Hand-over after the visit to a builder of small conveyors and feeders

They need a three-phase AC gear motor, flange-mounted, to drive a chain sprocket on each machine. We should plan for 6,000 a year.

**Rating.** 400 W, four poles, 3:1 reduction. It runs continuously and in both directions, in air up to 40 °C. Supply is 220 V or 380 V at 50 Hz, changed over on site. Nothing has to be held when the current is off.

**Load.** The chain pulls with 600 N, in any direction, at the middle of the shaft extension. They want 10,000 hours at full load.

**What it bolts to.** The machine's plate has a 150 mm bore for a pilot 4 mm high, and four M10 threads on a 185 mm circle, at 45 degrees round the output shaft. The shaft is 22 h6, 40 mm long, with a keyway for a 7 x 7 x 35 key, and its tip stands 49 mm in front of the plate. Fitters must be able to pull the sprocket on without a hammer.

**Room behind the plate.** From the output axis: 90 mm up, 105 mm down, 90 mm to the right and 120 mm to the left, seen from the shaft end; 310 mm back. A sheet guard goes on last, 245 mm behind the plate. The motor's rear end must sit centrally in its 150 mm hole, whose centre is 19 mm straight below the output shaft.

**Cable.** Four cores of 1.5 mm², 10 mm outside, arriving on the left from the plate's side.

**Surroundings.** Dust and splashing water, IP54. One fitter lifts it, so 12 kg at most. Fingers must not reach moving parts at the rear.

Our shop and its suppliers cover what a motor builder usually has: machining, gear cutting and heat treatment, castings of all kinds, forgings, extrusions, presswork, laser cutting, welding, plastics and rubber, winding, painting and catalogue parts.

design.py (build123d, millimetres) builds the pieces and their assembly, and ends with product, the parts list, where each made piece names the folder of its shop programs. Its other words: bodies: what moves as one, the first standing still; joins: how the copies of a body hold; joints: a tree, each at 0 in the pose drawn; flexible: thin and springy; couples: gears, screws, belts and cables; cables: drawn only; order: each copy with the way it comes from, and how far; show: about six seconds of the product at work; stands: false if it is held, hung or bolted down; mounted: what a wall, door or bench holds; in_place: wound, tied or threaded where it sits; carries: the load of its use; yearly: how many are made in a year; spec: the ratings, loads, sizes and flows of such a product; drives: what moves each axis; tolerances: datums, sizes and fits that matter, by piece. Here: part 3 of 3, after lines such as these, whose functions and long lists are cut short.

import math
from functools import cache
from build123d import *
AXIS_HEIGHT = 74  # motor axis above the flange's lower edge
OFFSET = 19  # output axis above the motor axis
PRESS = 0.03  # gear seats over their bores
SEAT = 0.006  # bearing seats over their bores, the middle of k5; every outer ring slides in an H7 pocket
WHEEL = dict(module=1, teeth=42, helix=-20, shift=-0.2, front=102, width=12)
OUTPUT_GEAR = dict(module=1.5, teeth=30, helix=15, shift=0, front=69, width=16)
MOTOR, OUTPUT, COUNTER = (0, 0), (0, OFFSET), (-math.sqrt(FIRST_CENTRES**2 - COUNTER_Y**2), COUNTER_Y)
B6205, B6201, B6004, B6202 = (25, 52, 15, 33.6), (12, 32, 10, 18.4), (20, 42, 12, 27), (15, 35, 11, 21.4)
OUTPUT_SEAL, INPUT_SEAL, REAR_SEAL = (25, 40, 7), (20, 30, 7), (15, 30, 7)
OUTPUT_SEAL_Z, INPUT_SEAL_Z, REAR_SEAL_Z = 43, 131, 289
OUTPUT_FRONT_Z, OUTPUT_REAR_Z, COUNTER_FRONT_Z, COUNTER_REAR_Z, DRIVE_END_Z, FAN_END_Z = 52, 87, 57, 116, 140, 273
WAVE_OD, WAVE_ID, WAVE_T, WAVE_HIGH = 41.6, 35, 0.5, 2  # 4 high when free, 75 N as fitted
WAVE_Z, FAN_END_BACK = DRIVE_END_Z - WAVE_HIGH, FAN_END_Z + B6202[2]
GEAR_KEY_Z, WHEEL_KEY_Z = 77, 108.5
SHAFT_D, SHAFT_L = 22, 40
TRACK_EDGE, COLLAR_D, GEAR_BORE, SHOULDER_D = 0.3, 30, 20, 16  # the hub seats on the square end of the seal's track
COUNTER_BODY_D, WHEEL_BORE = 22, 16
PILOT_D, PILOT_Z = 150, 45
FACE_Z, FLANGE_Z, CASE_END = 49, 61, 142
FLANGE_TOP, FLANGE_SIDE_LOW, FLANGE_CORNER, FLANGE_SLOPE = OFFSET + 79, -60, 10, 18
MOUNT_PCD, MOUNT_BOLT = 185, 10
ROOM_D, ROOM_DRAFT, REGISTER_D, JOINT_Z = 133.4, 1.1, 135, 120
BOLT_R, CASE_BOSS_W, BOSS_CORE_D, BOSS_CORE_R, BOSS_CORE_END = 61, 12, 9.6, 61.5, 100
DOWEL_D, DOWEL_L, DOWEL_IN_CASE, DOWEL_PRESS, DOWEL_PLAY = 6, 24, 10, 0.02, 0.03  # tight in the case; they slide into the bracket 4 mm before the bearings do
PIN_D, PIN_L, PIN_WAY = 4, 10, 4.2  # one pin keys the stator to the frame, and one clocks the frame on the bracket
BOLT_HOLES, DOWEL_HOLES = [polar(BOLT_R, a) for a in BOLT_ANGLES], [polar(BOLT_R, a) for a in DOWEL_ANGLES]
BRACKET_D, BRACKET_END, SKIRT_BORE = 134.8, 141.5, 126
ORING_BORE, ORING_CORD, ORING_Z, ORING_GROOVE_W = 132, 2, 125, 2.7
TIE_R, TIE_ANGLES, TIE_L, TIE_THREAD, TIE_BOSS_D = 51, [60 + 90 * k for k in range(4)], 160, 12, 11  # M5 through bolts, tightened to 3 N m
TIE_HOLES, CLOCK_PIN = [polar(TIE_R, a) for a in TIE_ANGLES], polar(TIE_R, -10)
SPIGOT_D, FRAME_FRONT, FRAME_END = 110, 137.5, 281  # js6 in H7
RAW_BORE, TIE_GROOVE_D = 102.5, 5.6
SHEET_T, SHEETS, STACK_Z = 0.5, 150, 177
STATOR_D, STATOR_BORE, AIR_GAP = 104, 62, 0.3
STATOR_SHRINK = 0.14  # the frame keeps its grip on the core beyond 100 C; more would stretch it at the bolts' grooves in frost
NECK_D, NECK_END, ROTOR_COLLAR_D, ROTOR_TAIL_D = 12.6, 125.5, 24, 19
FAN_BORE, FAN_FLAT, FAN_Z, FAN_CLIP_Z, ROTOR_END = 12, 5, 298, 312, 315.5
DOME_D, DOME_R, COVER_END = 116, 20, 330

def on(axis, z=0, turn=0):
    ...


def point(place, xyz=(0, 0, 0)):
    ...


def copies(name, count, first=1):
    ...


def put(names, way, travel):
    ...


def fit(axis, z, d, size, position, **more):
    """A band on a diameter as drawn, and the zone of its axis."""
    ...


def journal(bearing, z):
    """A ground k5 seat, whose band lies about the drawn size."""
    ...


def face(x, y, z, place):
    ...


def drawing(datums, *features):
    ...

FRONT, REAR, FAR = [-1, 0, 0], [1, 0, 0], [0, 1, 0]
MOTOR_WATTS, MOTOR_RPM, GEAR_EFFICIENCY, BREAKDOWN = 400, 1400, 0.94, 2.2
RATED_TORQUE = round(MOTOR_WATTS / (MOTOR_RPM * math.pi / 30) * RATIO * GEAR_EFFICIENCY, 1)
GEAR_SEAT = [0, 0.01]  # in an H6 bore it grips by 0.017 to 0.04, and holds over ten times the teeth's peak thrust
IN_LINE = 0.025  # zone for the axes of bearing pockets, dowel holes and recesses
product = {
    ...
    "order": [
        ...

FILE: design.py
        put(["Gland body-1", "Gland seal-1", "Gland dome nut-1"], FRONT, 12),
        put("@board", FAR, 35), put(copies("Board screw, thread lock", 2), FAR, 40),
        *[put([f"Ring terminal-{k}", f"Terminal sleeve-{k}"], FAR, 25) for k in range(1, 7)],
        put(copies("Terminal washer", 6), FAR, 25), put(copies("Terminal nut", 6, 7), FAR, 25), put(copies("Delta link", 3), FAR, 25),
        *[put([f"Ring terminal-{k}", f"Terminal sleeve-{k}"], FAR, 25) for k in range(7, 10)], put(["Earth lug-1", "Earth lug sleeve-1"], FAR, 25),
        put(copies("Terminal washer", 6, 7), FAR, 25), put([*copies("Terminal lock washer", 6), "Earth lock washer-1"], FAR, 25), put([*copies("Terminal nut", 6, 13), "Earth screw-1"], FAR, 35),
        put("@lid", FAR, 10), put(copies("Lid toothed washer", 4), FAR, 10), put(copies("Lid screw", 4), FAR, 20),
    ],
    "show": [{"move": {"output": 720}, "seconds": 3.5, "steady": True}, {"move": {"output": 360}, "seconds": 2.5}],
    "tolerances": {
        "Gear case": drawing(
            [(0, FLANGE_TOP - 2, FACE_Z), (PILOT_D / 2, OFFSET, FACE_Z - 1), (*DOWEL_HOLES[1], JOINT_Z - 5)],
            fit(OUTPUT, FACE_Z - 1, PILOT_D, "h8", 0.05), fit(OUTPUT, OUTPUT_SEAL_Z + 3, OUTPUT_SEAL[1], "H8", 0.05), fit(MOTOR, ORING_Z, REGISTER_D, "H8", 0.05, ra=1.6),
            fit(OUTPUT, OUTPUT_FRONT_Z + 5, B6205[1], "H7", IN_LINE), fit(COUNTER, COUNTER_FRONT_Z + 5, B6201[1], "H7", IN_LINE),
            *[fit(p, JOINT_Z - 5, DOWEL_D - DOWEL_PRESS, "H7", IN_LINE) for p in DOWEL_HOLES]),
        "Motor bracket": drawing(
            [(BOLT_R + 4, 0, JOINT_Z), *[(*p, JOINT_Z + 5) for p in DOWEL_HOLES]],
            *[fit(p, JOINT_Z + 5, DOWEL_D + DOWEL_PLAY, "H7", IN_LINE) for p in DOWEL_HOLES],
            fit(OUTPUT, OUTPUT_REAR_Z + 5, B6201[1], "H7", IN_LINE), fit(COUNTER, COUNTER_REAR_Z + 5, B6201[1], "H7", IN_LINE),
            fit(MOTOR, JOINT_Z + 2, BRACKET_D, "h8", 0.05), fit(MOTOR, ORING_Z, ORING_BORE, "h8", 0.05, ra=1.6), fit(MOTOR, INPUT_SEAL_Z + 3, INPUT_SEAL[1], "H8", 0.05),
            fit(MOTOR, DRIVE_END_Z + 5, B6004[1], "H7", IN_LINE), fit(MOTOR, FRAME_FRONT + 2, SPIGOT_D, "H7", IN_LINE), fit(CLOCK_PIN, FRAME_FRONT - 2, PIN_D - DOWEL_PRESS, "H7", 0.1),
            face(0, TIE_R, FRAME_FRONT, 0.05), face(0, WAVE_OD / 2 - 1, WAVE_Z, 0.05)),
        "Frame": drawing(
            [(0, RAW_BORE / 2 + 1, FRAME_FRONT), (0, STATOR_D / 2, STACK_Z + 10)],
            *[fit(MOTOR, z, SPIGOT_D, "js6", 0.035) for z in (FRAME_FRONT + 2, FRAME_END - 2)], fit(MOTOR, STACK_Z + 10, STATOR_D, "H7", 0.035), face(0, STATOR_D / 2 + 1.5, FRAME_END, 0.1)),
        "Rear shield": drawing(
            [(0, TIE_R, FRAME_END), (0, SPIGOT_D / 2, FRAME_END - 1)],
            fit(MOTOR, FAN_END_Z + 2, B6202[1], "H7", IN_LINE), fit(MOTOR, FRAME_END - 1, SPIGOT_D, "H7", IN_LINE), fit(MOTOR, REAR_SEAL_Z + 3, REAR_SEAL[1], "H8", 0.05), face(0, B6202[1] / 2 - 1, FAN_END_BACK, 0.05)),
        # the laminations' die is of carbide, and holds the blank that the frame shrinks on
        "Stator lamination": drawing([(0, STATOR_D / 2 - 3, 0), (0, STATOR_BORE / 2, SHEET_T / 2)], fit(MOTOR, SHEET_T / 2, STATOR_D + STATOR_SHRINK, "js6", 0.03)),
        # keyways are N9 in the shafts and JS9 in the gears
        "Output shaft": drawing(
            [(0, COLLAR_D / 2 - 1, OUTPUT_FRONT_Z + B6205[2]), (0, (B6205[0] + SEAT) / 2, OUTPUT_FRONT_Z + 5)],
            fit(MOTOR, SHAFT_L / 2, SHAFT_D, "h6", 0.02), journal(B6205, OUTPUT_FRONT_Z), journal(B6201, OUTPUT_REAR_Z), fit(MOTOR, GEAR_KEY_Z, GEAR_BORE + PRESS, GEAR_SEAT, 0.01),
            face(0, SHAFT_D / 2 + 0.5, SHAFT_L, 0.05)),
        "Countershaft": drawing(
            [(0, SHOULDER_D / 2 - 1, COUNTER_FRONT_Z + B6201[2]), (0, (B6201[0] + SEAT) / 2, COUNTER_FRONT_Z + 5)],
            journal(B6201, COUNTER_FRONT_Z), journal(B6201, COUNTER_REAR_Z), fit(MOTOR, WHEEL_KEY_Z, WHEEL_BORE + PRESS, GEAR_SEAT, 0.01)),
        "Rotor shaft": drawing(
            [(0, ROTOR_TAIL_D / 2 - 1, FAN_END_Z), (0, (B6004[0] + SEAT) / 2, DRIVE_END_Z + 5)],
            journal(B6004, DRIVE_END_Z), journal(B6202, FAN_END_Z), fit(MOTOR, FAN_Z + 5, FAN_BORE, "h8", 0.05), face(0, ROTOR_COLLAR_D / 2 - 1, DRIVE_END_Z + B6004[2], 0.1)),
        **{name: drawing([(0, bore / 2 + 3, gear["front"]), (0, bore / 2, gear["front"] + 5)], fit(MOTOR, gear["front"] + 5, bore, "H6", 0.01))
           for name, gear, bore in (("Output gear", OUTPUT_GEAR, GEAR_BORE), ("First wheel", WHEEL, WHEEL_BORE))},
    },
    "stands": False,
    "mounted": ["Gear case-1"],
    "carries": [{"on": ["Output shaft-1"], "newtons": 600}],
    "spec": {
        "size": [COVER_END, None, AXIS_HEIGHT + FLANGE_TOP],
        "grams": 10000,
        "volts": 220, "watts": 550, "ip": 54, "rpm": MOTOR_RPM,
        "mates": [["Gear case-1", f"PCD {MOUNT_PCD}"]],
        "loads": [{"on": "Output shaft-1", "newtons": 600, "way": [0, 0, -1], "at": point(on(OUTPUT, SHAFT_L / 2))}, {"joint": "output", "newton_metres": RATED_TORQUE}],
    },
}
